**Background**

Turners on small centre lathes need to hold round and hexagonal bar, and rings, on the spindle axis, and to change work quickly by hand. The product is a hand-operated, three-jaw, self-centring lathe chuck, worked with a square key from the rim. It is a mid-priced workshop tool: cost matters, but accuracy and service life come first. About 3,000 are needed a year.

**Goals**

- Hold bar of 4 to 45 mm from outside and rings of 35 to 110 mm bore from inside, with one set of jaws.
- Let 30 mm bar pass through.
- Grip with at least 20 kN in total at a key torque of 75 Nm, and keep the grip when the key is out.
- Keep at least half that grip at 4,500 rpm.
- Move each jaw at least 1.5 mm for a turn of the key.
- Run a gripped test bar true within 0.08 mm.
- Withstand everyday tightening at 40 Nm, 50 times a day for ten years.

**Constraints**

- Spindle nose: ISO 702-3 / DIN 55027 size 4. Taper 63.513 mm at the face, 7°7'30" a side, 11 mm high; three M10 fastenings on an 85 mm circle, with 17 mm collar nuts that pull with 30 kN each; a 14.25 mm drive button on the same circle.
- The workshop's keys are 9 mm square. The key must fit at three places, evenly spaced round the rim.
- Mass at most 6 kg, as one person lifts it on.
- Jaw ends at most 95 mm ahead of the spindle face. Nothing may swing outside a 180 mm circle inside the guard while work is held.
- Balance within G 6.3 at 4,500 rpm.
- Chips and cutting fluid are always present. Grease must go in without taking the chuck apart.
- The key and the lathe's guard are designed separately.

---

## What 20 kN asks of a hand key

Three jaws share the grip. I design for 24 kN, so 8 kN a jaw. The grip acts on average 10 mm ahead of the chuck's face, and whatever drives the jaw pushes from behind the slot, about 20 mm deep. Each jaw therefore also carries a tipping moment of 8 kN × 30 mm = 240 Nm.

Bar of 4 to 45 mm needs 20.5 mm of jaw travel. That travel, the short overhang and the grip at 75 Nm settle the drive.

| Choice | Taken | Alternative | Why it loses |
|---|---|---|---|
| Jaw drive | flat spiral (scroll) turned by bevel gears | wedge bars at 20° | 20.5 mm of jaw needs 56 mm of bar travel. A bar that stays under a 20 mm jaw is then 76 mm long and needs 132 mm of room; a chord 45 mm off centre gives 87 mm |
| Gearing | 10 teeth to 45 | key turns the scroll directly | up to 4.5 times less torque at the scroll, and the grip falls far below 20 kN |
| Spiral pitch | 8 mm | 6 mm | 6 × 10/45 = 1.33 mm a key turn, under 1.5 |
| | | 10 mm | under two full turns of sound rib, so some settings rest on one tooth |
| Ring steps | two risers a jaw | one riser | a 110 mm ring pushes the jaw tails out to a 186 mm circle |
| Body | two halves, split on the pinion axes | closed body with a flat plate behind the pinions | only 11 mm is left behind the pinion seats, and the studs need holes 20 mm deep. A plate 9 mm thicker adds 0.7 kg and passes 6 kg |

## Building outward from the bore

The bore is 35 mm. A hub 48 mm across leaves a 6.5 mm wall and carries the scroll with 0.015 mm play. The scroll is 96 mm across, in a 97 mm cavity. A 99 mm register joins the halves, and the 13 mm wall outside it takes M6 screws. That makes the body 125 mm across. It is 65 mm long.

The six screws hold about 13 kN each (20.1 mm² × 650 MPa). The gears part the halves with only 4.8 kN.

## A spiral that locks and always has two teeth

The rib rises by 8 mm a turn, or 1.27 mm a radian. At its innermost radius of 24.5 mm the lead angle is 3.0°. Friction of 0.1 already gives 5.7°, so the grip stays when the key is out.

The rib runs for 1,040°. Its last 80° at each end thins, to lead the teeth in. That leaves 2.4 full turns, so two teeth of each jaw bear at every working setting.

A spiral's curvature changes along its length, so the jaw teeth are crescents. The crowned flank has a 23 mm radius and the hollow one 50 mm, and the contact stays off the tooth's corners. The teeth of the three jaws are offset by a third of a pitch, which puts the noses at one radius. The jaws are therefore numbered, with matching dots in their slots.

## Keeping the jaw upright

Each slot has two ribs about 8 mm thick that stand 3.5 mm into grooves in the jaw's sides. On a 50 mm bar some 33 mm of jaw is still guided. The ribs then see 240 Nm / 22 mm = 11 kN at each end, with a peak near 200 MPa. They are hardened and ground, with 0.02 mm play. The groove roots in the jaws have 1 mm radius undercuts.

## Gears and their thrust

The pinion's mean pitch radius is 9.2 mm, so before friction its teeth push with 75 Nm / 9.2 mm = 8.1 kN. The crown's flanks slope at 31°. They press the scroll forward with 4.8 kN and the pinion outward with about 1.1 kN.

A collar on the pinion, trapped in a groove, could take the outward thrust, but the seats could then not be bored and ground straight through. Instead a screw with a plain 4 mm end lies across the pinion's neck and bears in both halves.

## Pieces, materials and processes

| Piece | Material | Process at 3,000 a year | What it asks of the shape |
|---|---|---|---|
| Front body | C45 | forge, turn, mill, engrave, induction harden ways, hub and cavity floor, grind | slots open at the rim; wheel reliefs along the ribs; threads stay soft |
| Rear body | C45 | forge, turn, mill, grind taper and face together | relief behind the taper |
| Scroll | 16MnCr5 | forge, turn, mill spiral and teeth, case harden, grind, hone | moat where the tooth cutter runs out |
| Jaws, 3 different | 16MnCr5 | mill from bar, case harden, grind | undercut corners at steps and grooves |
| Pinion, 3 | 16MnCr5 | turn, broach, mill, case harden, grind | teeth smaller than the journal |
| Retaining screw, 3 | 16MnCr5 | cold head, roll thread, harden the end | stepped, no undercuts |
| Stud, 3 | 23MnB4 | cold head, roll threads, temper | stepped, no undercuts |

Bought: six M6 × 25 socket screws of class 12.9, a 5 × 16 dowel, three M10 collar nuts and a press-in ball oiler.

## Grease and balance

The oiler in the face feeds the spiral, a flute along the hub, a ring in the thrust face and three channels to the pinion pilots. Two drillings in the rear body offset the drive button's pocket and the jaws' staggered teeth. An arc-shaped pocket in the scroll offsets the spiral.

## Order of assembly

1. Press the oiler into the front body and the dowel into the rear body.
2. Grease the scroll and lower it onto its measured, paired hub.
3. Draw the rear body home with the six screws.
4. Push in the pinions from the rim and lock them with the retaining screws.
5. Wind in jaws 1, 2 and 3, in that order. They can also be set in their slots before step 2, with the scroll lowered onto their teeth.
6. Fit studs and nuts.
7. Grind noses and risers under load, with the chuck on its taper. Wash and regrease.

## Check against the brief

| Target | Verdict |
|---|---|
| Bar 4 to 45 mm | met: 3 to 50 mm; on hexagonal bar the three jaws meet every second flat |
| Rings 35 to 110 mm | met: 31 to 125 mm |
| 30 mm bar through | met: 35 mm bore |
| 20 kN at 75 Nm | to be tested. Without losses 2π × 75 Nm / 1.78 mm gives 265 kN; with friction of 0.15 throughout I expect about 24 kN |
| Grip kept, key out | met: lead angle 3.0° at most |
| Half the grip at 4,500 rpm | to be tested with the grip. On a 50 mm bar a jaw pulls out with 0.20 kg × 48 mm × (471/s)² = 2.1 kN, which leaves 18 of 24 kN |
| 1.5 mm a key turn | met: 1.78 mm |
| True within 0.08 mm | to be tested |
| 40 Nm daily for ten years | to be tested; the spiral's root should last without limit up to about 44 Nm, but that is an estimate with only a tenth to spare. The fatigue of the pinion's teeth has yet to be worked out |
| Spindle nose, 30 kN a nut | met: standard sizes; a stud sees about 670 MPa against a yield of 940 |
| 9 mm key, three places | open: 9.1 mm sockets, 120° apart, take keys with edges rounded by at least 0.4 mm; I still have to ask the buyer whether the workshop's are |
| 6 kg | met: 5.4 kg |
| 95 mm overhang | met: 85 mm |
| 180 mm swing | met: 159 mm, in a 125 mm ring |
| G 6.3 at 4,500 rpm | to be tested: about 40 g mm expected, 72 allowed |
| Greasing without dismantling | met: oiler in the face |
| Mid price | not costed; needs a costing before release |

These weak spots stay open:

- 75 Nm is a limit, not a daily torque. The spiral's root then sees an estimated 1,400 MPa, and the pinion flanks are slightly over the usual static contact limit. The rib needs a fillet at its root, which isn't in the model yet, and the pinion and crown need longer teeth; both stresses must then be worked out anew.
- Nothing seals the slots, so chips reach the spiral and must be brushed out. The life test has to run with chips and cutting fluid.
- There is no outward stop. Wound too far, the jaws leave the spiral one by one. Before that, a bar over 50 mm or a ring well over 125 mm can hang on a jaw's last tooth and be thrown out at speed, so the chuck's face is engraved with both limits, 50 mm for bar and 125 mm for ring bores. The marks warn, but stop nothing. The chuck must get a removable stop that ends the jaws' travel at a 50 mm bar, which still allows rings of 117 mm.
- The two bodies are finished together and can't be replaced singly.
- Sizing the hardened spiral and milling the pinion teeth singly are slow, and will weigh on the price.

design.py (build123d, millimetres) builds the pieces and their assembly, and ends with product, the parts list, where each made piece names the folder of its shop programs. Its other words: bodies: what moves as one, the first standing still; joins: how the copies of a body hold; joints: a tree, each at 0 in the pose drawn; stops: copies that meet at the end of a range; couples: gears, screws, belts and cables; order: each copy with the way it comes from, and how far; show: about six seconds of the product at work; stands: false if it is held, hung or bolted down; mounted: what a wall, door or bench holds; comes_out: pulls right out; part_of: the larger machine; yearly: how many are made in a year; spec: the ratings, loads, sizes and flows of such a product.

FILE: design.py
"""Three-jaw self-centring scroll chuck, 125 mm, with a size 4 bayonet mount."""
from math import asin, atan, cos, degrees, hypot, pi, radians, sin, tan

from build123d import *


# Bodies, scroll and jaws share one frame: the face is z = 0, and depths count back from it.
BODY_R, BORE_R = 125 / 2, 35 / 2
SEAM, RIM_END = 40, 60
LENGTH = 65
CHAMFER, BREAK = 1, 0.5
HUB_PLAY, WAY_PLAY, SIDE_PLAY, PINION_PLAY = 0.015, 0.02, 0.03, 0.05  # running fits, taken off the shaft
JAW_ANGLES = (0, 120, 240)
PINION_ANGLES = (60, 180, 300)
DOT_BALL, DOT_DEPTH, DOT_PITCH, SLOT_DOTS_AT = 3, 0.4, 3.5, 55  # one, two or three dots pair each jaw with its slot

# Front body
SLOT_W, SLOT_DEPTH = 20, 22
RIB_TOP, RIB_BOTTOM, RIB_GAP = 6, 14, 13
WAY_RELIEF_W, WAY_RELIEF_H, RIB_STOCK = 21, 0.8, 0.2  # the walls are relieved along the ribs, which are ground down afterwards
HUB_R, HUB_CHAMFER = 24, 2
CAVITY_R, CAVITY_FLOOR, REGISTER_R, REGISTER_H = 48.5, 18, 49.5, 7
OILER_D, OILER_AT = 6, (-28, 0)
OILER_L, OILER_SEAT, GREASE_D = 7, 8, 4
FLUTE_D, FLUTE_AT, FLUTE_END = 6, (-26, 0), 16.5  # leads the grease along the hub
LIMITS = (("BAR MAX 50 mm", 300), ("RING BORE MAX 125 mm", 60))  # beyond these, work can hang on a jaw's last tooth
LIMITS_AT, LIMIT_SIZE, LIMIT_DEPTH = 45, 4, 0.2

# Rear body: ISO 702-3 / DIN 55027 size 4
BORE_END = 43
THRUST_FACE, THRUST_R = 32, 34.5
SPIGOT_H, SPIGOT_R = 6, REGISTER_R + 0.01 / 2  # H6/m5, drawn home by the screws
CHANNEL_W, RING_DEPTH, CHANNEL_DEPTH = 3, 1, 3  # grease ring in the thrust face, and a channel to each pinion
TAPER_R, TAPER_SLOPE, TAPER_L = 63.513 / 2, 1 / 8, 11  # 7 deg 7 min 30 s a side
RELIEF_R, RELIEF_W, FLARE_R = 31, 2, 26
STUD_CIRCLE_R, STUD_ANGLE = 85 / 2, 15
BUTTON_D, BUTTON_DEPTH, BUTTON_ANGLE = 14.7, 6.5, 75  # takes the spindle's drive button
BALANCE_DEPTH, BALANCE_ANGLES = 11.5, (215, 275)  # two drillings balance the button's pocket and the jaws' offset teeth

# Studs and collar nuts, DIN 55027 size 4
STUD_D, STUD_PITCH, STUD_IN, STUD_OUT, STUD_THREAD = 10, 1.5, 14, 39, 22
STUD_TAP, STUD_DRILL = 17, 20
COLLAR_D, COLLAR_H, NUT_COLLAR_H = 19.5, 5, 3
FLATS, NUT_H, NUT_GAP = 17, 12, 19

# Body screws ISO 4762 M6x25, class 12.9, dowel ISO 8734 5 m6 x 16, and the pinions' retaining screws
SCREW_D, SCREW_PITCH, SCREW_L, SCREW_HEAD_D, SCREW_KEY = 6, 1, 25, 10, 5
SCREWS, SCREW_CIRCLE_R, SCREW_ANGLE = 6, 55, 30
SCREW_HOLE, SCREW_SEAT_D, SCREW_SEAT, SCREW_TAP, SCREW_DRILL = 6.6, 11, 8, 10, 13
DOWEL_D, DOWEL_L, DOWEL_IN, DOWEL_ROOM, DOWEL_VENT = 5, 16, 9, 2, 3
DOWEL_PRESS_D, DOWEL_SLIP_D = DOWEL_D - 0.01, DOWEL_D + 0.02  # in the rear and the front body
RETAINER_SEAT_D, RETAINER_SEAT = 9, 2.7
RETAINER_HEAD_D, RETAINER_HEAD_H, RETAINER_THREAD, DRIVER_SLOT = 8.5, 2.4, 7, 1.2
RETAINER_TAP, RETAINER_DRILL = 11.5, 13
PIN_D, PIN_L, PIN_BESIDE = 4, 27, 11.5  # the screw's plain end lies across the pinion's neck and bears in both bodies
PIN_HOLE, PIN_DRILL = 4.1, 13
RUN_OUT = 1.2  # pitches of a tapped hole that are opened for a rolled thread's end

# Scroll
FLOAT = 0.05  # at each face
SCROLL_TOP, SCROLL_BACK = CAVITY_FLOOR + FLOAT, THRUST_FACE - FLOAT
HUB_END = SCROLL_BACK
BOSS_R, MOAT_FLOOR = 31, 29.5  # the crown's cutters run out between boss and teeth
TRIM_W, TRIM_FLOOR, TRIM_FROM, TRIM_ARC = 3.8, 26, 37, 160  # a pocket in the moat balances the spiral's heavy side
SCROLL_R, PITCH, SPIRAL_W, SPIRAL_FLOOR = 48, 8, 4, 22  # the spiral rises at about 2 deg and locks itself
SPIRAL_FROM, SPIRAL_TO, SPIRAL_ARC = 280, 1320, 40  # the rib's blunt ends, in degrees on from jaw 1, and each of its arcs
EASE, EASE_ARC = 0.3, 2 * SPIRAL_ARC  # the rib's thin ends fall back, to lead the teeth in and bear no grip
LEAD = PITCH / (2 * pi)  # rise in a radian; the spiral's centre of curvature lies this far beside a slot's middle

# Straight bevel gears, with their apex where the seam meets the axis: a crown with plane flanks, and a long-addendum pinion to match
PINION_TEETH, CROWN_TEETH = 10, 45
RATIO, MODULE = PINION_TEETH / CROWN_TEETH, 2 * SCROLL_R / CROWN_TEETH
BACKLASH, ROOT_R = 0.2, 0.5
TOE, HEEL = 35, 48.5  # the ends of the pinion's teeth, from the chuck's axis
CONE = atan(RATIO)
CONE_L = SCROLL_R / cos(CONE)
TOOTH_HEIGHTS = (1.15, -0.9, -0.7, 1.65)  # modules from the pitch cone
PINION_TIP, PINION_ROOT, CROWN_TIP, CROWN_VEE = (CONE + atan(h * MODULE / CONE_L) for h in TOOTH_HEIGHTS)
CROWN_CUTTER = 60  # degrees; a gear cutter would leave steeper flanks
PRESSURE = asin(sin(radians(CROWN_CUTTER / 2)) / cos(CROWN_VEE))
ROLLS = range(-30, 16, 3)  # degrees that the pinion turns while the contact runs from its foot to past its tip
CROWN_TOE_Z, CROWN_HEEL_Z = (r * tan(CROWN_TIP) - SEAM for r in (TOE, SCROLL_R))

# Pinion: lengths count from the chuck's axis
JOURNAL_D, PINION_END, SOCKET, KEY_MOUTH = 28, 60, 9.1, 13
NECK_D, NECK_W, PINION_FILLET = 18, 4.2, 1
JOURNAL_FROM = HEEL + NECK_W
PILOT_D, PILOT_FROM, PILOT_FLOOR, SEAT_FLOOR = 12, 23, 22, 34
KEY_DEPTH, KEY_DRILL_D, KEY_DRILL, DRILL_POINT = 9, 9.3, 10, 140

# Jaws: radii as they stand on a 23 mm bar
JAW_W, WEB_W = SLOT_W - SIDE_PLAY, 10.5
NOSE, NOSE_W, NOSE_BEVEL = 11.5, 5, 30
NOSE_LEAN = 0.02  # the noses are ground hollow under load, so the slack jaw leans in at its tip
APEX, SHOULDER = (NOSE + (width - NOSE_W) / 2 * tan(radians(NOSE_BEVEL)) for width in (0, JAW_W))
JAW_TOP, TAIL = 20, 62
STEPS = ((24, 37, 12), (45, 57, 4))  # riser, end of the ground tread, its height
DROP, STEP_RELIEF = 1, 3
UNDERCUT_R, UNDERCUT = 1, 0.4  # at the foot of each riser, so that a sharp-edged ring seats on the tread
GUIDE_UNDERCUT = UNDERCUT_R - UNDERCUT  # from a guide groove's faces to the centre of the same undercut at its roots
SERRATION_W, SERRATION_DEPTH, SERRATIONS = 1.5, 1, range(-16, 17, 4)
RISER_GROOVE_W, RISER_GROOVE_DEPTH, RISER_GROOVES = 0.8, 0.4, (2, 4.5)
TOOTH_ROOT, TOOTH_TIP = CAVITY_FLOOR - BREAK, SPIRAL_FLOOR - BREAK
TEETH, FIRST_TOOTH, TOOTH_W = 6, 14.5, PITCH - SPIRAL_W - 0.2
CROWNED_R, HOLLOW_R = 23, 50  # tighter and flatter than any turn of the spiral
CLOSED = -APEX  # the bevels meet just under a 3 mm bar
OPENED = 50 / 2 - NOSE  # the largest bar; two teeth of each jaw still bear
RELEASED = [PITCH * (SPIRAL_TO - a) / 360 for a in JAW_ANGLES]  # the rib's end lets go of each jaw, the third one first


def polar(radius, angle):
    return radius * cos(radians(angle)), radius * sin(radians(angle))


def spiral(angle, offset):
    """A point of the spiral, offset outward from the middle of its rib."""
    return Vector(FIRST_TOOTH + PITCH / 2 + PITCH * angle / 360 + offset, LEAD).rotate(Axis.Z, angle)


def rib_flank(angle, side, beyond=0):
    """A point on, or beyond, the rib's inner (-1) or outer (1) flank."""
    eased = EASE * max(0, 1 - min(angle - SPIRAL_FROM, SPIRAL_TO - angle) / EASE_ARC)
    return spiral(angle, side * (SPIRAL_W / 2 - eased + beyond))


def tooth_places(number):
    """Each jaw's teeth stand a third of a pitch further out than the last one's."""
    return [FIRST_TOOTH + PITCH * (n + JAW_ANGLES[number - 1] / 360) for n in range(TEETH)]


def dot_places(number, x):
    return [(x, DOT_PITCH * (n - (number - 1) / 2)) for n in range(number)]


def pinion_flank(roll, z):
    """Where the crown's flank touches the pinion at this turn: a point of the flank that bounds the gap about +x."""
    pitch_line = Vector(sin(CONE), 0, cos(CONE))
    normal = Vector(sin(PRESSURE), -cos(PRESSURE)).rotate(Axis.Y, degrees(CROWN_VEE)).rotate(Axis.X, roll * RATIO)
    contact = pitch_line - normal * pitch_line.dot(normal)
    return contact.rotate(Axis.Z, roll + (180 + degrees(BACKLASH / MODULE)) / PINION_TEETH) * (z / contact.Z)


def pinion_plane(angle, radius=0):
    """z runs outward along a pinion's axis, x toward the chuck's face."""
    return Plane((*polar(radius, angle), -SEAM), x_dir=(0, 0, 1), z_dir=polar(1, angle))


def half_section(*points):
    with BuildSketch(Plane.XZ) as section:
        with BuildLine():
            Polyline(*points, close=True)
        make_face()
    return section.sketch


SCREW_PLACES = [polar(SCREW_CIRCLE_R, SCREW_ANGLE + n * 360 / SCREWS) for n in range(SCREWS)]
STUD_PLACES = [polar(STUD_CIRCLE_R, STUD_ANGLE + a) for a in JAW_ANGLES]
RETAINER_PLACES = [tuple(Vector(HEEL + NECK_W / 2, -PIN_BESIDE).rotate(Axis.Z, a))[:2] for a in PINION_ANGLES]
BUTTON_PLACE, DOWEL_PLACE = polar(STUD_CIRCLE_R, BUTTON_ANGLE), (SCREW_CIRCLE_R, 0)
BALANCE_PLACES = [polar(STUD_CIRCLE_R, a) for a in BALANCE_ANGLES]
GUIDE_ROOTS = [(side * (WEB_W / 2 + GUIDE_UNDERCUT), z) for side in (-1, 1) for z in (GUIDE_UNDERCUT - RIB_BOTTOM, -GUIDE_UNDERCUT - RIB_TOP)]


def make_front_body():
    hub, rib_top, rib_bottom = HUB_R - HUB_PLAY / 2, RIB_TOP + WAY_PLAY / 2, RIB_BOTTOM - WAY_PLAY / 2
    with BuildPart() as body:
        revolve(half_section(
            (BORE_R, -CHAMFER), (BORE_R + CHAMFER, 0), (BODY_R - CHAMFER, 0), (BODY_R, -CHAMFER),
            (BODY_R, BREAK - SEAM), (BODY_R - BREAK, -SEAM), (REGISTER_R + BREAK, -SEAM), (REGISTER_R, BREAK - SEAM),
            (REGISTER_R, REGISTER_H - SEAM), (CAVITY_R, REGISTER_H - SEAM), (CAVITY_R, -CAVITY_FLOOR),
            (hub, -CAVITY_FLOOR), (hub, BREAK - HUB_END), (hub - BREAK, -HUB_END),
            (BORE_R + HUB_CHAMFER, -HUB_END), (BORE_R, HUB_CHAMFER - HUB_END)))
        for number, angle in enumerate(JAW_ANGLES, 1):  # jaw slots: the walls guide the jaw above and below the two ribs
            with BuildSketch(Plane.YZ.rotated((0, 0, angle))):
                Rectangle(SLOT_W, SLOT_DEPTH, align=(Align.CENTER, Align.MAX))
                with Locations((0, -(rib_top + rib_bottom) / 2)):
                    with GridLocations(0, rib_bottom - rib_top + 2 * RIB_STOCK + WAY_RELIEF_H, 1, 2):
                        Rectangle(WAY_RELIEF_W, WAY_RELIEF_H)
                    with GridLocations(RIB_GAP + SLOT_W, 0, 2, 1):
                        Rectangle(SLOT_W, rib_bottom - rib_top, mode=Mode.SUBTRACT)
            extrude(amount=BODY_R, mode=Mode.SUBTRACT)
            with Locations(Pos(Z=DOT_BALL / 2 - DOT_DEPTH - SLOT_DEPTH) * Rot(Z=angle)), Locations(dot_places(number, SLOT_DOTS_AT)):
                Sphere(DOT_BALL / 2, mode=Mode.SUBTRACT)
        for angle in PINION_ANGLES:  # front halves of the pinion seats
            with BuildSketch(pinion_plane(angle, SEAT_FLOOR)):
                Circle(JOURNAL_D / 2)
            extrude(amount=BODY_R, mode=Mode.SUBTRACT)
        for places, diameter, depth in (
                (SCREW_PLACES, SCREW_D, SCREW_TAP), (SCREW_PLACES, SCREW_D - SCREW_PITCH, SCREW_DRILL),
                (RETAINER_PLACES, PIN_HOLE, PIN_DRILL), ([FLUTE_AT], FLUTE_D, SEAM - FLUTE_END),
                ([DOWEL_PLACE], DOWEL_SLIP_D, DOWEL_L - DOWEL_IN + DOWEL_ROOM)):
            with BuildSketch(Plane.XY.offset(-SEAM)), Locations(places):
                Circle(diameter / 2)
            extrude(amount=depth, mode=Mode.SUBTRACT)
        with Locations(OILER_AT):  # grease passage to the spiral and the hub
            CounterBoreHole(GREASE_D / 2, OILER_D / 2, OILER_SEAT, CAVITY_FLOOR)
        with BuildSketch():  # both limits, engraved in the face between the slots
            for limit, angle in LIMITS:
                with Locations(Rot(Z=angle - 90) * Pos(0, LIMITS_AT, 0)):
                    Text(limit, LIMIT_SIZE)
        extrude(amount=-LIMIT_DEPTH, mode=Mode.SUBTRACT)
    return body.part


def make_rear_body():
    taper_end, spigot_top = TAPER_L - LENGTH, SPIGOT_H - SEAM
    with BuildPart() as body:
        revolve(half_section(
            (BORE_R, -BORE_END), (BORE_R, -THRUST_FACE - BREAK), (BORE_R + BREAK, -THRUST_FACE),
            (THRUST_R - BREAK, -THRUST_FACE), (THRUST_R, -THRUST_FACE - BREAK), (THRUST_R, spigot_top),
            (SPIGOT_R - BREAK, spigot_top), (SPIGOT_R, spigot_top - BREAK), (SPIGOT_R, -SEAM),
            (BODY_R - BREAK, -SEAM), (BODY_R, -SEAM - BREAK), (BODY_R, -RIM_END), (BODY_R + RIM_END - LENGTH, -LENGTH),
            (TAPER_R + BREAK, -LENGTH), (TAPER_R - BREAK * TAPER_SLOPE, BREAK - LENGTH),
            (TAPER_R - TAPER_L * TAPER_SLOPE, taper_end), (RELIEF_R, taper_end),
            (RELIEF_R, taper_end + RELIEF_W), (FLARE_R, taper_end + RELIEF_W)))
        for angle in PINION_ANGLES:  # pinion seats and pilot bores
            for diameter, floor in ((JOURNAL_D, SEAT_FLOOR), (PILOT_D, PILOT_FLOOR)):
                with BuildSketch(pinion_plane(angle, floor)):
                    Circle(diameter / 2)
                extrude(amount=BODY_R, mode=Mode.SUBTRACT)
        with BuildSketch(Plane.XY.offset(-THRUST_FACE)):  # grease ring
            Circle(HUB_R + CHANNEL_W / 2)
            Circle(HUB_R - CHANNEL_W / 2, mode=Mode.SUBTRACT)
        extrude(amount=-RING_DEPTH, mode=Mode.SUBTRACT)
        with BuildSketch(Plane.XY.offset(-THRUST_FACE)), PolarLocations(THRUST_R, len(PINION_ANGLES), PINION_ANGLES[0]):
            SlotCenterToCenter(2 * (THRUST_R - HUB_R), CHANNEL_W)  # opens on the pilot, and ends at the teeth
        extrude(amount=-CHANNEL_DEPTH, mode=Mode.SUBTRACT)
        with Locations((*DOWEL_PLACE, -SEAM)):  # the dowel's seat, vented, and open to a punch from behind
            CounterBoreHole(DOWEL_VENT / 2, DOWEL_PRESS_D / 2, DOWEL_IN + DOWEL_ROOM)
        for places, diameter, depth in (
                (SCREW_PLACES, SCREW_HOLE, LENGTH - SEAM), (SCREW_PLACES, SCREW_SEAT_D, SCREW_SEAT),
                (RETAINER_PLACES, PIN_HOLE, LENGTH - SEAM), (RETAINER_PLACES, RETAINER_SEAT_D, RETAINER_SEAT),
                (RETAINER_PLACES, SCREW_D, RETAINER_TAP), (RETAINER_PLACES, SCREW_D - SCREW_PITCH, RETAINER_DRILL),
                (STUD_PLACES, STUD_D, STUD_TAP), (STUD_PLACES, STUD_D - STUD_PITCH, STUD_DRILL),
                (RETAINER_PLACES, SCREW_HOLE, RETAINER_SEAT + RUN_OUT * SCREW_PITCH),
                (STUD_PLACES, SCREW_SEAT_D, RUN_OUT * STUD_PITCH), ([BUTTON_PLACE], BUTTON_D, BUTTON_DEPTH),
                (BALANCE_PLACES, RETAINER_SEAT_D, BALANCE_DEPTH)):
            with BuildSketch(Plane.XY.offset(-LENGTH)), Locations(places):
                Circle(diameter / 2)
            extrude(amount=depth, mode=Mode.SUBTRACT)
    return body.part


def make_scroll():
    with BuildPart() as scroll:
        with BuildSketch(Plane.XY.offset(-SPIRAL_FLOOR)):  # spiral rib
            with BuildLine():
                for side in (-1, 1):
                    for angle in range(SPIRAL_FROM, SPIRAL_TO, SPIRAL_ARC):
                        ThreePointArc([rib_flank(angle + n * SPIRAL_ARC / 2, side) for n in range(3)])
                for angle in (SPIRAL_FROM, SPIRAL_TO):
                    Line(rib_flank(angle, -1), rib_flank(angle, 1))
            make_face()
            Circle(SCROLL_R, mode=Mode.INTERSECT)
            Circle(HUB_R + BREAK, mode=Mode.SUBTRACT)
        extrude(amount=SPIRAL_FLOOR - SCROLL_TOP, dir=(0, 0, 1))
        revolve(half_section(
            (HUB_R, -SPIRAL_FLOOR - BREAK), (HUB_R + BREAK, -SPIRAL_FLOOR), (SCROLL_R, -SPIRAL_FLOOR), (SCROLL_R, CROWN_HEEL_Z),
            (TOE, CROWN_TOE_Z), (TOE, -MOAT_FLOOR), (BOSS_R, -MOAT_FLOOR), (BOSS_R, -SCROLL_BACK),
            (HUB_R + BREAK, -SCROLL_BACK), (HUB_R, BREAK - SCROLL_BACK)))
        fillet(scroll.edges().filter_by_position(Axis.Z, -MOAT_FLOOR - FLOAT, FLOAT - MOAT_FLOOR), BREAK)
        with BuildSketch(Plane.XY.offset(-SCROLL_BACK)):  # balance pocket
            with BuildLine():
                arc = CenterArc((0, 0), (BOSS_R + TOE) / 2, TRIM_FROM, TRIM_ARC)
            SlotArc(arc, TRIM_W)
        extrude(amount=SCROLL_BACK - TRIM_FLOOR, dir=(0, 0, 1), mode=Mode.SUBTRACT)
        fillet(scroll.edges().filter_by_position(Axis.Z, -TRIM_FLOOR - FLOAT, FLOAT - TRIM_FLOOR), BREAK)
        root_line = Plane((0, 0, -SEAM), x_dir=(0, -1, 0), z_dir=(cos(CROWN_VEE), 0, sin(CROWN_VEE)))
        with BuildSketch(root_line.offset(TOE - 1)) as vee:  # one gap of the crown
            depth = 3 * MODULE
            half = depth * tan(PRESSURE)
            Polygon((0, 0), (half, depth), (-half, depth), align=None)
            fillet(vee.vertices().sort_by(Axis.Y)[0], ROOT_R)
        gap = extrude(amount=CONE_L, mode=Mode.PRIVATE)
        with PolarLocations(0, CROWN_TEETH, PINION_ANGLES[0]):
            add(gap, mode=Mode.SUBTRACT)
    return scroll.part


def make_pinion():
    pilot, journal = (PILOT_D - PINION_PLAY) / 2, (JOURNAL_D - PINION_PLAY) / 2
    drill, drilled = KEY_DRILL_D / 2, PINION_END - KEY_DRILL
    with BuildPart() as gap:
        for z in (TOE - PINION_FILLET, HEEL + PINION_FILLET):
            flank = [tuple(pinion_flank(roll, z))[:2] for roll in ROLLS]
            root = z * tan(PINION_ROOT)
            with BuildSketch(Plane.XY.offset(z)):
                with BuildLine():
                    Spline(flank)
                    Line(flank[0], (root + ROOT_R, ROOT_R))
                    Line(flank[-1], (JOURNAL_D, 0))
                    mirror(about=Plane.XZ)
                    ThreePointArc((root + ROOT_R, ROOT_R), (root, 0), (root + ROOT_R, -ROOT_R))
                make_face()
        loft(ruled=True)
    with BuildPart() as pinion:
        revolve(half_section(
            (0, PILOT_FROM), (pilot - BREAK, PILOT_FROM), (pilot, PILOT_FROM + BREAK), (pilot, TOE),
            (TOE * tan(PINION_TIP), TOE), (HEEL * tan(PINION_TIP), HEEL), (NECK_D / 2, HEEL), (NECK_D / 2, JOURNAL_FROM),
            (journal - BREAK, JOURNAL_FROM), (journal, JOURNAL_FROM + BREAK), (journal, PINION_END - BREAK), (journal - BREAK, PINION_END),
            (drill, PINION_END), (drill, drilled), (0, drilled - drill / tan(radians(DRILL_POINT / 2)))))
        fillet([e for e in pinion.edges().filter_by(GeomType.CIRCLE) if round(2 * e.radius, 1) == NECK_D], PINION_FILLET)
        fillet(pinion.edges().filter_by(GeomType.CIRCLE).sort_by_distance((0, 0, TOE))[0], PINION_FILLET)
        with PolarLocations(0, PINION_TEETH):
            add(gap.part, mode=Mode.SUBTRACT)
        with BuildSketch(Plane.XY.offset(PINION_END)):  # socket for a 9 mm square chuck key
            RectangleRounded(SOCKET, SOCKET, BREAK)
        extrude(amount=-KEY_DEPTH, mode=Mode.SUBTRACT)
        with Locations((0, 0, PINION_END)):
            CounterSinkHole(drill, KEY_MOUTH / 2, KEY_DEPTH, 120)
    return pinion.part


def jaw_plan():
    with BuildSketch() as plan:
        Polygon((APEX, 0), (SHOULDER, -JAW_W / 2), (TAIL + 1, -JAW_W / 2), (TAIL + 1, JAW_W / 2), (SHOULDER, JAW_W / 2), align=None)
    return plan.sketch


def make_jaw(number):
    stairs, top = [(0, -TOOTH_ROOT), (0, JAW_TOP)], JAW_TOP
    for riser, tread_end, height in STEPS:
        low = height - DROP
        stairs += [(riser - BREAK, top), (riser, top - BREAK), (riser, low), (riser + STEP_RELIEF, low),
                   (riser + STEP_RELIEF, height), (tread_end, height), (tread_end + DROP, low)]
        top = low
    with BuildPart() as jaw:
        revolve(half_section(*stairs, (TAIL - CHAMFER, top), (TAIL, top - CHAMFER), (TAIL, -TOOTH_ROOT))
                .rotate(Axis.Z, -90), revolution_arc=180)
        extrude(jaw_plan(), TOOTH_TIP, both=True, mode=Mode.INTERSECT)
        side_edges = jaw.edges().filter_by(Plane.XY).filter_by(GeomType.LINE).filter_by_position(Axis.Z, 0, JAW_TOP + 1)
        chamfer([e for e in side_edges if not any(0 < hypot(e.center().X, e.center().Y) - s[0] < STEP_RELIEF for s in STEPS)], BREAK)
        revolve(half_section((0, -TOOTH_ROOT), (NOSE + NOSE_LEAN, -TOOTH_ROOT), (NOSE, JAW_TOP - BREAK), (NOSE + BREAK, JAW_TOP), (0, JAW_TOP)),
                mode=Mode.SUBTRACT)  # gripping face of the nose
        with Locations([(0, side * (WEB_W + JAW_W) / 2, -(RIB_TOP + RIB_BOTTOM) / 2) for side in (-1, 1)]):
            Box(2 * TAIL, JAW_W, RIB_BOTTOM - RIB_TOP, mode=Mode.SUBTRACT)  # guide grooves
        with BuildSketch(Plane.YZ), Locations(GUIDE_ROOTS):  # their round roots, which the grinding wheel runs out into
            Circle(UNDERCUT_R)
        extrude(amount=TAIL, mode=Mode.SUBTRACT)
        with Locations([(NOSE, 0, z) for z in SERRATIONS]):
            Box(2 * SERRATION_DEPTH, JAW_W, SERRATION_W, mode=Mode.SUBTRACT)
        with BuildSketch(Plane.YZ), Locations([(riser, height) for riser, _, height in STEPS]):
            with Locations([(0, z) for z in RISER_GROOVES]):
                Rectangle(2 * RISER_GROOVE_DEPTH, RISER_GROOVE_W)
            with Locations((UNDERCUT_R - UNDERCUT, UNDERCUT_R - UNDERCUT - DROP)):
                Circle(UNDERCUT_R)
        revolve(mode=Mode.SUBTRACT)
        for x in tooth_places(number):  # crescent teeth
            with BuildSketch(Plane.XY.offset(-TOOTH_TIP)):
                with Locations((x + TOOTH_W / 2 - CROWNED_R, LEAD)):
                    Circle(CROWNED_R)
                with Locations((x - TOOTH_W / 2 - HOLLOW_R, LEAD)):
                    Circle(HOLLOW_R, mode=Mode.SUBTRACT)
                add(jaw_plan(), mode=Mode.INTERSECT)
            extrude(amount=TOOTH_TIP - TOOTH_ROOT, dir=(0, 0, 1))
        with Locations((0, 0, DOT_DEPTH - DOT_BALL / 2 - TOOTH_ROOT)), Locations(dot_places(number, tooth_places(number)[-1] - PITCH / 2)):
            Sphere(DOT_BALL / 2, mode=Mode.SUBTRACT)
    return jaw.part


def make_retaining_screw():
    with BuildPart() as screw:
        for diameter, length in ((RETAINER_HEAD_D, RETAINER_HEAD_H), (SCREW_D, -RETAINER_THREAD), (PIN_D, -RETAINER_THREAD - PIN_L)):
            with BuildSketch():
                Circle(diameter / 2)
            extrude(amount=length)
            chamfer(screw.edges().sort_by(Axis.Z)[-1 if length > 0 else 0], BREAK)
        with Locations((0, 0, RETAINER_HEAD_H)):
            Box(RETAINER_SEAT_D, DRIVER_SLOT, 2 * DRIVER_SLOT, mode=Mode.SUBTRACT)
    return screw.part


def make_stud():
    with BuildPart() as stud:
        with BuildSketch():
            Circle(COLLAR_D / 2)
        extrude(amount=COLLAR_H)
        chamfer(stud.edges().filter_by(GeomType.CIRCLE), BREAK)
        Box(FLATS, STUD_OUT, STUD_OUT, mode=Mode.INTERSECT)  # spanner flats
        with BuildSketch(Plane.XY.offset(-STUD_IN)):
            Circle(STUD_D / 2)
        extrude(amount=STUD_IN + STUD_OUT)
        ends = stud.edges().sort_by(Axis.Z)
        chamfer([ends[0], ends[-1]], CHAMFER)
    return stud.part


def make_collar_nut():
    with BuildPart() as nut:
        with BuildSketch():
            RegularPolygon(FLATS / 2, 6, major_radius=False, rotation=30)
        extrude(amount=NUT_H)
        with BuildSketch():
            Circle(COLLAR_D / 2)
        extrude(amount=NUT_COLLAR_H)
        revolve(half_section((STUD_D / 2, 0), (COLLAR_D / 2, 0), (COLLAR_D / 2, NUT_H - CHAMFER),
                             (FLATS / 2 - BREAK, NUT_H), (STUD_D / 2, NUT_H)), mode=Mode.INTERSECT)
    return nut.part


def make_body_screw():
    with BuildPart() as screw:
        for diameter, length in ((SCREW_HEAD_D, SCREW_D), (SCREW_D, -SCREW_L)):
            with BuildSketch():
                Circle(diameter / 2)
            extrude(amount=length)
        with BuildSketch(Plane.XY.offset(SCREW_D)):
            RegularPolygon(SCREW_KEY / 2, 6, major_radius=False)
        extrude(amount=-0.55 * SCREW_D, mode=Mode.SUBTRACT)
    return screw.part


def make_dowel():
    with BuildPart() as dowel:
        with BuildSketch():
            Circle((DOWEL_D + 0.01) / 2)  # m6
        extrude(amount=DOWEL_L)
        chamfer(dowel.edges().filter_by(GeomType.CIRCLE), 0.4)
    return dowel.part


def make_oiler():
    ball_r = OILER_D / 4
    with BuildPart() as oiler:
        with BuildSketch():
            Circle((OILER_D + 0.05) / 2)  # press fit
        extrude(amount=-OILER_L)
        chamfer(oiler.edges().filter_by(GeomType.CIRCLE), 0.3)
        Hole(ball_r + 0.1, ball_r)
        with Locations((0, 0, -ball_r - 0.1)):
            Sphere(ball_r)
    return oiler.part


# The chuck's axis lies level, its face toward -y, jaw 2 at the bottom.
CHUCK = Pos(0, 0, BODY_R) * Rot(X=90) * Rot(Z=150)
PINIONS = [CHUCK * pinion_plane(a).location * Rot(Z=180 / PINION_TEETH) for a in reversed(PINION_ANGLES)]
JAWS = [CHUCK * Rot(Z=a) for a in JAW_ANGLES]


def behind(place, depth):
    """Where a fastener stands that goes in from the back."""
    return CHUCK * Pos(*place, -depth) * Rot(Z=STUD_ANGLE) * Rot(X=180)


if __name__ == "__main__":
    pinion, retainer, screw = make_pinion(), make_retaining_screw(), make_body_screw()
    stud, nut = make_stud(), make_collar_nut()
    assembly = Compound(children=[
        CHUCK * make_front_body(),  # Front body-1
        CHUCK * make_rear_body(),  # Rear body-1
        CHUCK * make_scroll(),  # Scroll-1
        JAWS[0] * make_jaw(1),  # First jaw-1
        JAWS[1] * make_jaw(2),  # Second jaw-1
        JAWS[2] * make_jaw(3),  # Third jaw-1
        *[place * pinion for place in PINIONS],  # Bevel pinion
        *[behind(p, LENGTH - RETAINER_SEAT) * retainer for p in RETAINER_PLACES],  # Retaining screw
        *[behind(p, LENGTH - SCREW_SEAT) * screw for p in SCREW_PLACES],  # Body screw
        *[behind(p, LENGTH) * stud for p in STUD_PLACES],  # Stud
        *[behind(p, LENGTH + NUT_GAP) * nut for p in STUD_PLACES],  # Collar nut
        CHUCK * Pos(*DOWEL_PLACE, -SEAM - DOWEL_IN) * make_dowel(),  # Dowel-1
        CHUCK * Pos(*OILER_AT) * make_oiler(),  # Oiler-1
    ])

FEED = RATIO * PITCH / 360  # jaw travel for a degree of the key; clockwise closes
KEY_TORQUE, GRIP = 75, 24000  # Nm, and N from all three jaws at a friction of 0.15
NUT_RANGE = [360 * (gap - NUT_GAP) / STUD_PITCH for gap in (STUD_OUT - STUD_THREAD + STUD_PITCH, STUD_OUT + STUD_PITCH)]
JAW_COPIES = ["First jaw-1", "Second jaw-1", "Third jaw-1"]
BODY_STEEL, CASE_STEEL, BOLT_STEEL = "steel C45", "case-hardening steel 16MnCr5", "bolt steel 23MnB4"
BACK = [0, 1, 0]


def copies(name, count=3):
    return [f"{name}-{n + 1}" for n in range(count)]


def threads(male, d, pitch, start, end, places=((0, 0),)):
    return [{"male": male, "d": d, "pitch": pitch, "from": [*p, start], "to": [*p, end]} for p in places]


product = {
    "name": "Three-jaw scroll lathe chuck 125, bayonet size 4",
    "yearly": 3000,
    "pieces": {
        "Front body": {"folder": "front_body", "material": BODY_STEEL, "finish": "steel"},
        "Rear body": {"folder": "rear_body", "material": BODY_STEEL, "finish": "steel",
                      "threads": threads(False, STUD_D, STUD_PITCH, RUN_OUT * STUD_PITCH - LENGTH, STUD_TAP - LENGTH, STUD_PLACES)
                      + threads(False, SCREW_D, SCREW_PITCH, RETAINER_SEAT + RUN_OUT * SCREW_PITCH - LENGTH,
                                RETAINER_TAP - LENGTH, RETAINER_PLACES)},
        "Scroll": {"folder": "scroll", "material": CASE_STEEL, "finish": "steel"},
        "First jaw": {"folder": "jaw_1", "material": CASE_STEEL, "finish": "steel"},
        "Second jaw": {"folder": "jaw_2", "material": CASE_STEEL, "finish": "steel"},
        "Third jaw": {"folder": "jaw_3", "material": CASE_STEEL, "finish": "steel"},
        "Bevel pinion": {"folder": "pinion", "material": CASE_STEEL, "finish": "steel"},
        "Retaining screw": {"folder": "retaining_screw", "material": CASE_STEEL, "finish": "blackened steel",
                            "threads": threads(True, SCREW_D, SCREW_PITCH, -SCREW_PITCH, -RETAINER_THREAD)},
        "Stud": {"folder": "stud", "material": BOLT_STEEL, "finish": "blackened steel",
                 "threads": threads(True, STUD_D, STUD_PITCH, -STUD_PITCH, -STUD_IN)
                 + threads(True, STUD_D, STUD_PITCH, STUD_OUT - STUD_THREAD, STUD_OUT)},
        "Collar nut": {"bought": "collar nut M10, DIN 55027 size 4", "material": "steel", "finish": "blackened steel",
                       "grams": 17, "threads": threads(False, STUD_D, STUD_PITCH, 0, NUT_H)},
        "Body screw": {"bought": "ISO4762 M6x25", "finish": "blackened steel"},
        "Dowel": {"bought": "hardened dowel pin 5 m6 x 16, steel, ISO 8734", "material": "hardened steel, 60 HRC",
                  "finish": "ground steel", "grams": 2.5},
        "Oiler": {"bought": "press-in ball oiler 6, DIN 3410 F", "material": "steel", "finish": "zinc steel", "grams": 1},
    },
    "bodies": {"body": ["Front body-1", "Rear body-1"], "scroll": ["Scroll-1"],
               **{f"pinion {n}": [copy] for n, copy in enumerate(copies("Bevel pinion"), 1)},
               **{f"jaw {n}": [copy] for n, copy in enumerate(JAW_COPIES, 1)},
               **{f"nut {n}": [copy] for n, copy in enumerate(copies("Collar nut"), 1)}},
    # Screws and studs are also set with threadlocker
    "joins": [["Oiler-1", "Front body-1", "press"], ["Dowel-1", "Rear body-1", "press"]],
    "joints": [
        # The key fits any of the three pinions, and nothing stops it outward: the jaws leave one by one
        {"name": "key", "type": "hinge", "on": "body", "moves": "pinion 1", "at": (PINIONS[0] * Pos(Z=JOURNAL_FROM)).position,
         "axis": Plane(PINIONS[0]).z_dir, "range": [CLOSED / FEED, min(RELEASED) / FEED]},
        {"name": "scroll", "type": "hinge", "on": "body", "moves": "scroll", "at": [0, SPIRAL_FLOOR, BODY_R], "axis": BACK},
        *[{"name": f"pinion {n}", "type": "hinge", "on": "body", "moves": f"pinion {n}",
           "at": (place * Pos(Z=JOURNAL_FROM)).position, "axis": Plane(place).z_dir} for n, place in enumerate(PINIONS[1:], 2)],
        *[{"name": f"jaw {n}", "type": "slide", "on": "body", "moves": f"jaw {n}", "at": (place * Pos(TOE, 0, -RIB_TOP)).position,
           "axis": Plane(place).x_dir, "range": [CLOSED, RELEASED[n - 1]], "comes_out": True} for n, place in enumerate(JAWS, 1)],
        # Off the lathe the nuts are loose, and run from the end of the thread until they come off.
        *[{"name": f"nut {n}", "type": "screw", "on": "body", "moves": f"nut {n}", "at": behind(p, LENGTH + NUT_GAP).position,
           "axis": BACK, "pitch": STUD_PITCH, "range": NUT_RANGE, "comes_out": True} for n, p in enumerate(STUD_PLACES, 1)],
    ],
    "couples": [
        {"follows": "scroll", "drive": "key", "ratio": RATIO, "between": ["Scroll-1", "Bevel pinion-1"]},
        *[{"follows": f"pinion {n}", "drive": "scroll", "ratio": 1 / RATIO, "between": [f"Bevel pinion-{n}", "Scroll-1"]} for n in (2, 3)],
        *[{"follows": f"jaw {n}", "drive": "scroll", "ratio": PITCH / 360, "between": [copy, "Scroll-1"]} for n, copy in enumerate(JAW_COPIES, 1)],
    ],
    "stops": [{"joint": "key", "at": CLOSED / FEED, "between": JAW_COPIES[:2]}],  # all three noses meet
    "order": [
        {"put": ["Front body-1"]},
        {"put": ["Oiler-1"], "from": [0, -1, 0], "travel": 10},
        *[{"put": [copy], "from": Plane(place).x_dir, "travel": 55} for copy, place in zip(JAW_COPIES, JAWS)],
        {"put": ["Scroll-1"], "from": BACK, "travel": 30},
        {"group": "rear", "steps": [{"put": ["Rear body-1"]}, {"put": ["Dowel-1"], "from": [0, -1, 0], "travel": 20}]},
        {"put": ["@rear"], "from": BACK, "travel": 20},
        {"put": copies("Body screw", SCREWS), "from": BACK, "travel": 40},
        *[{"put": [copy], "from": Plane(place).z_dir, "travel": 45} for copy, place in zip(copies("Bevel pinion"), PINIONS)],
        {"put": copies("Retaining screw"), "from": BACK, "travel": 40},
        {"put": copies("Stud"), "from": BACK, "travel": 20},
        {"put": copies("Collar nut"), "from": BACK, "travel": 25},
    ],
    "show": [{"move": {"key": OPENED / FEED}, "seconds": 2}, {"move": {"key": CLOSED / FEED}, "seconds": 3},
             {"move": {"key": 0}, "seconds": 1.5}],
    "stands": False,
    "mounted": ["Rear body-1"],  # the studs and nuts draw it onto the spindle's taper and flange
    "part_of": "lathe",
    "spec": {
        "size": [2 * BODY_R, JAW_TOP + LENGTH + STUD_OUT, 2 * BODY_R],
        "grams": 5400,
        "rpm": 4500,
        "mates": [["Rear body-1", "ISO 702-3 / DIN 55027 size 4 bayonet"], ["Bevel pinion-1", "chuck key, 9 square"]],
        # The full grip holds on bars of 3 to 50 mm and in rings of 31 to 125; further travel only frees the jaws.
        "work": [{"drive": "key", "by": "hand", "out": "jaw 1", "travel": OPENED - CLOSED,
                  "newtons": GRIP / 3, "rated": 1000 * KEY_TORQUE}],
        "loads": [{"joint": "key", "newton_metres": KEY_TORQUE},
                  *[{"on": copy, "newtons": GRIP / 3, "way": Plane(place).x_dir, "at": (place * Pos(NOSE, 0, JAW_TOP / 2)).position}
                    for copy, place in zip(JAW_COPIES, JAWS)]],
    },
}
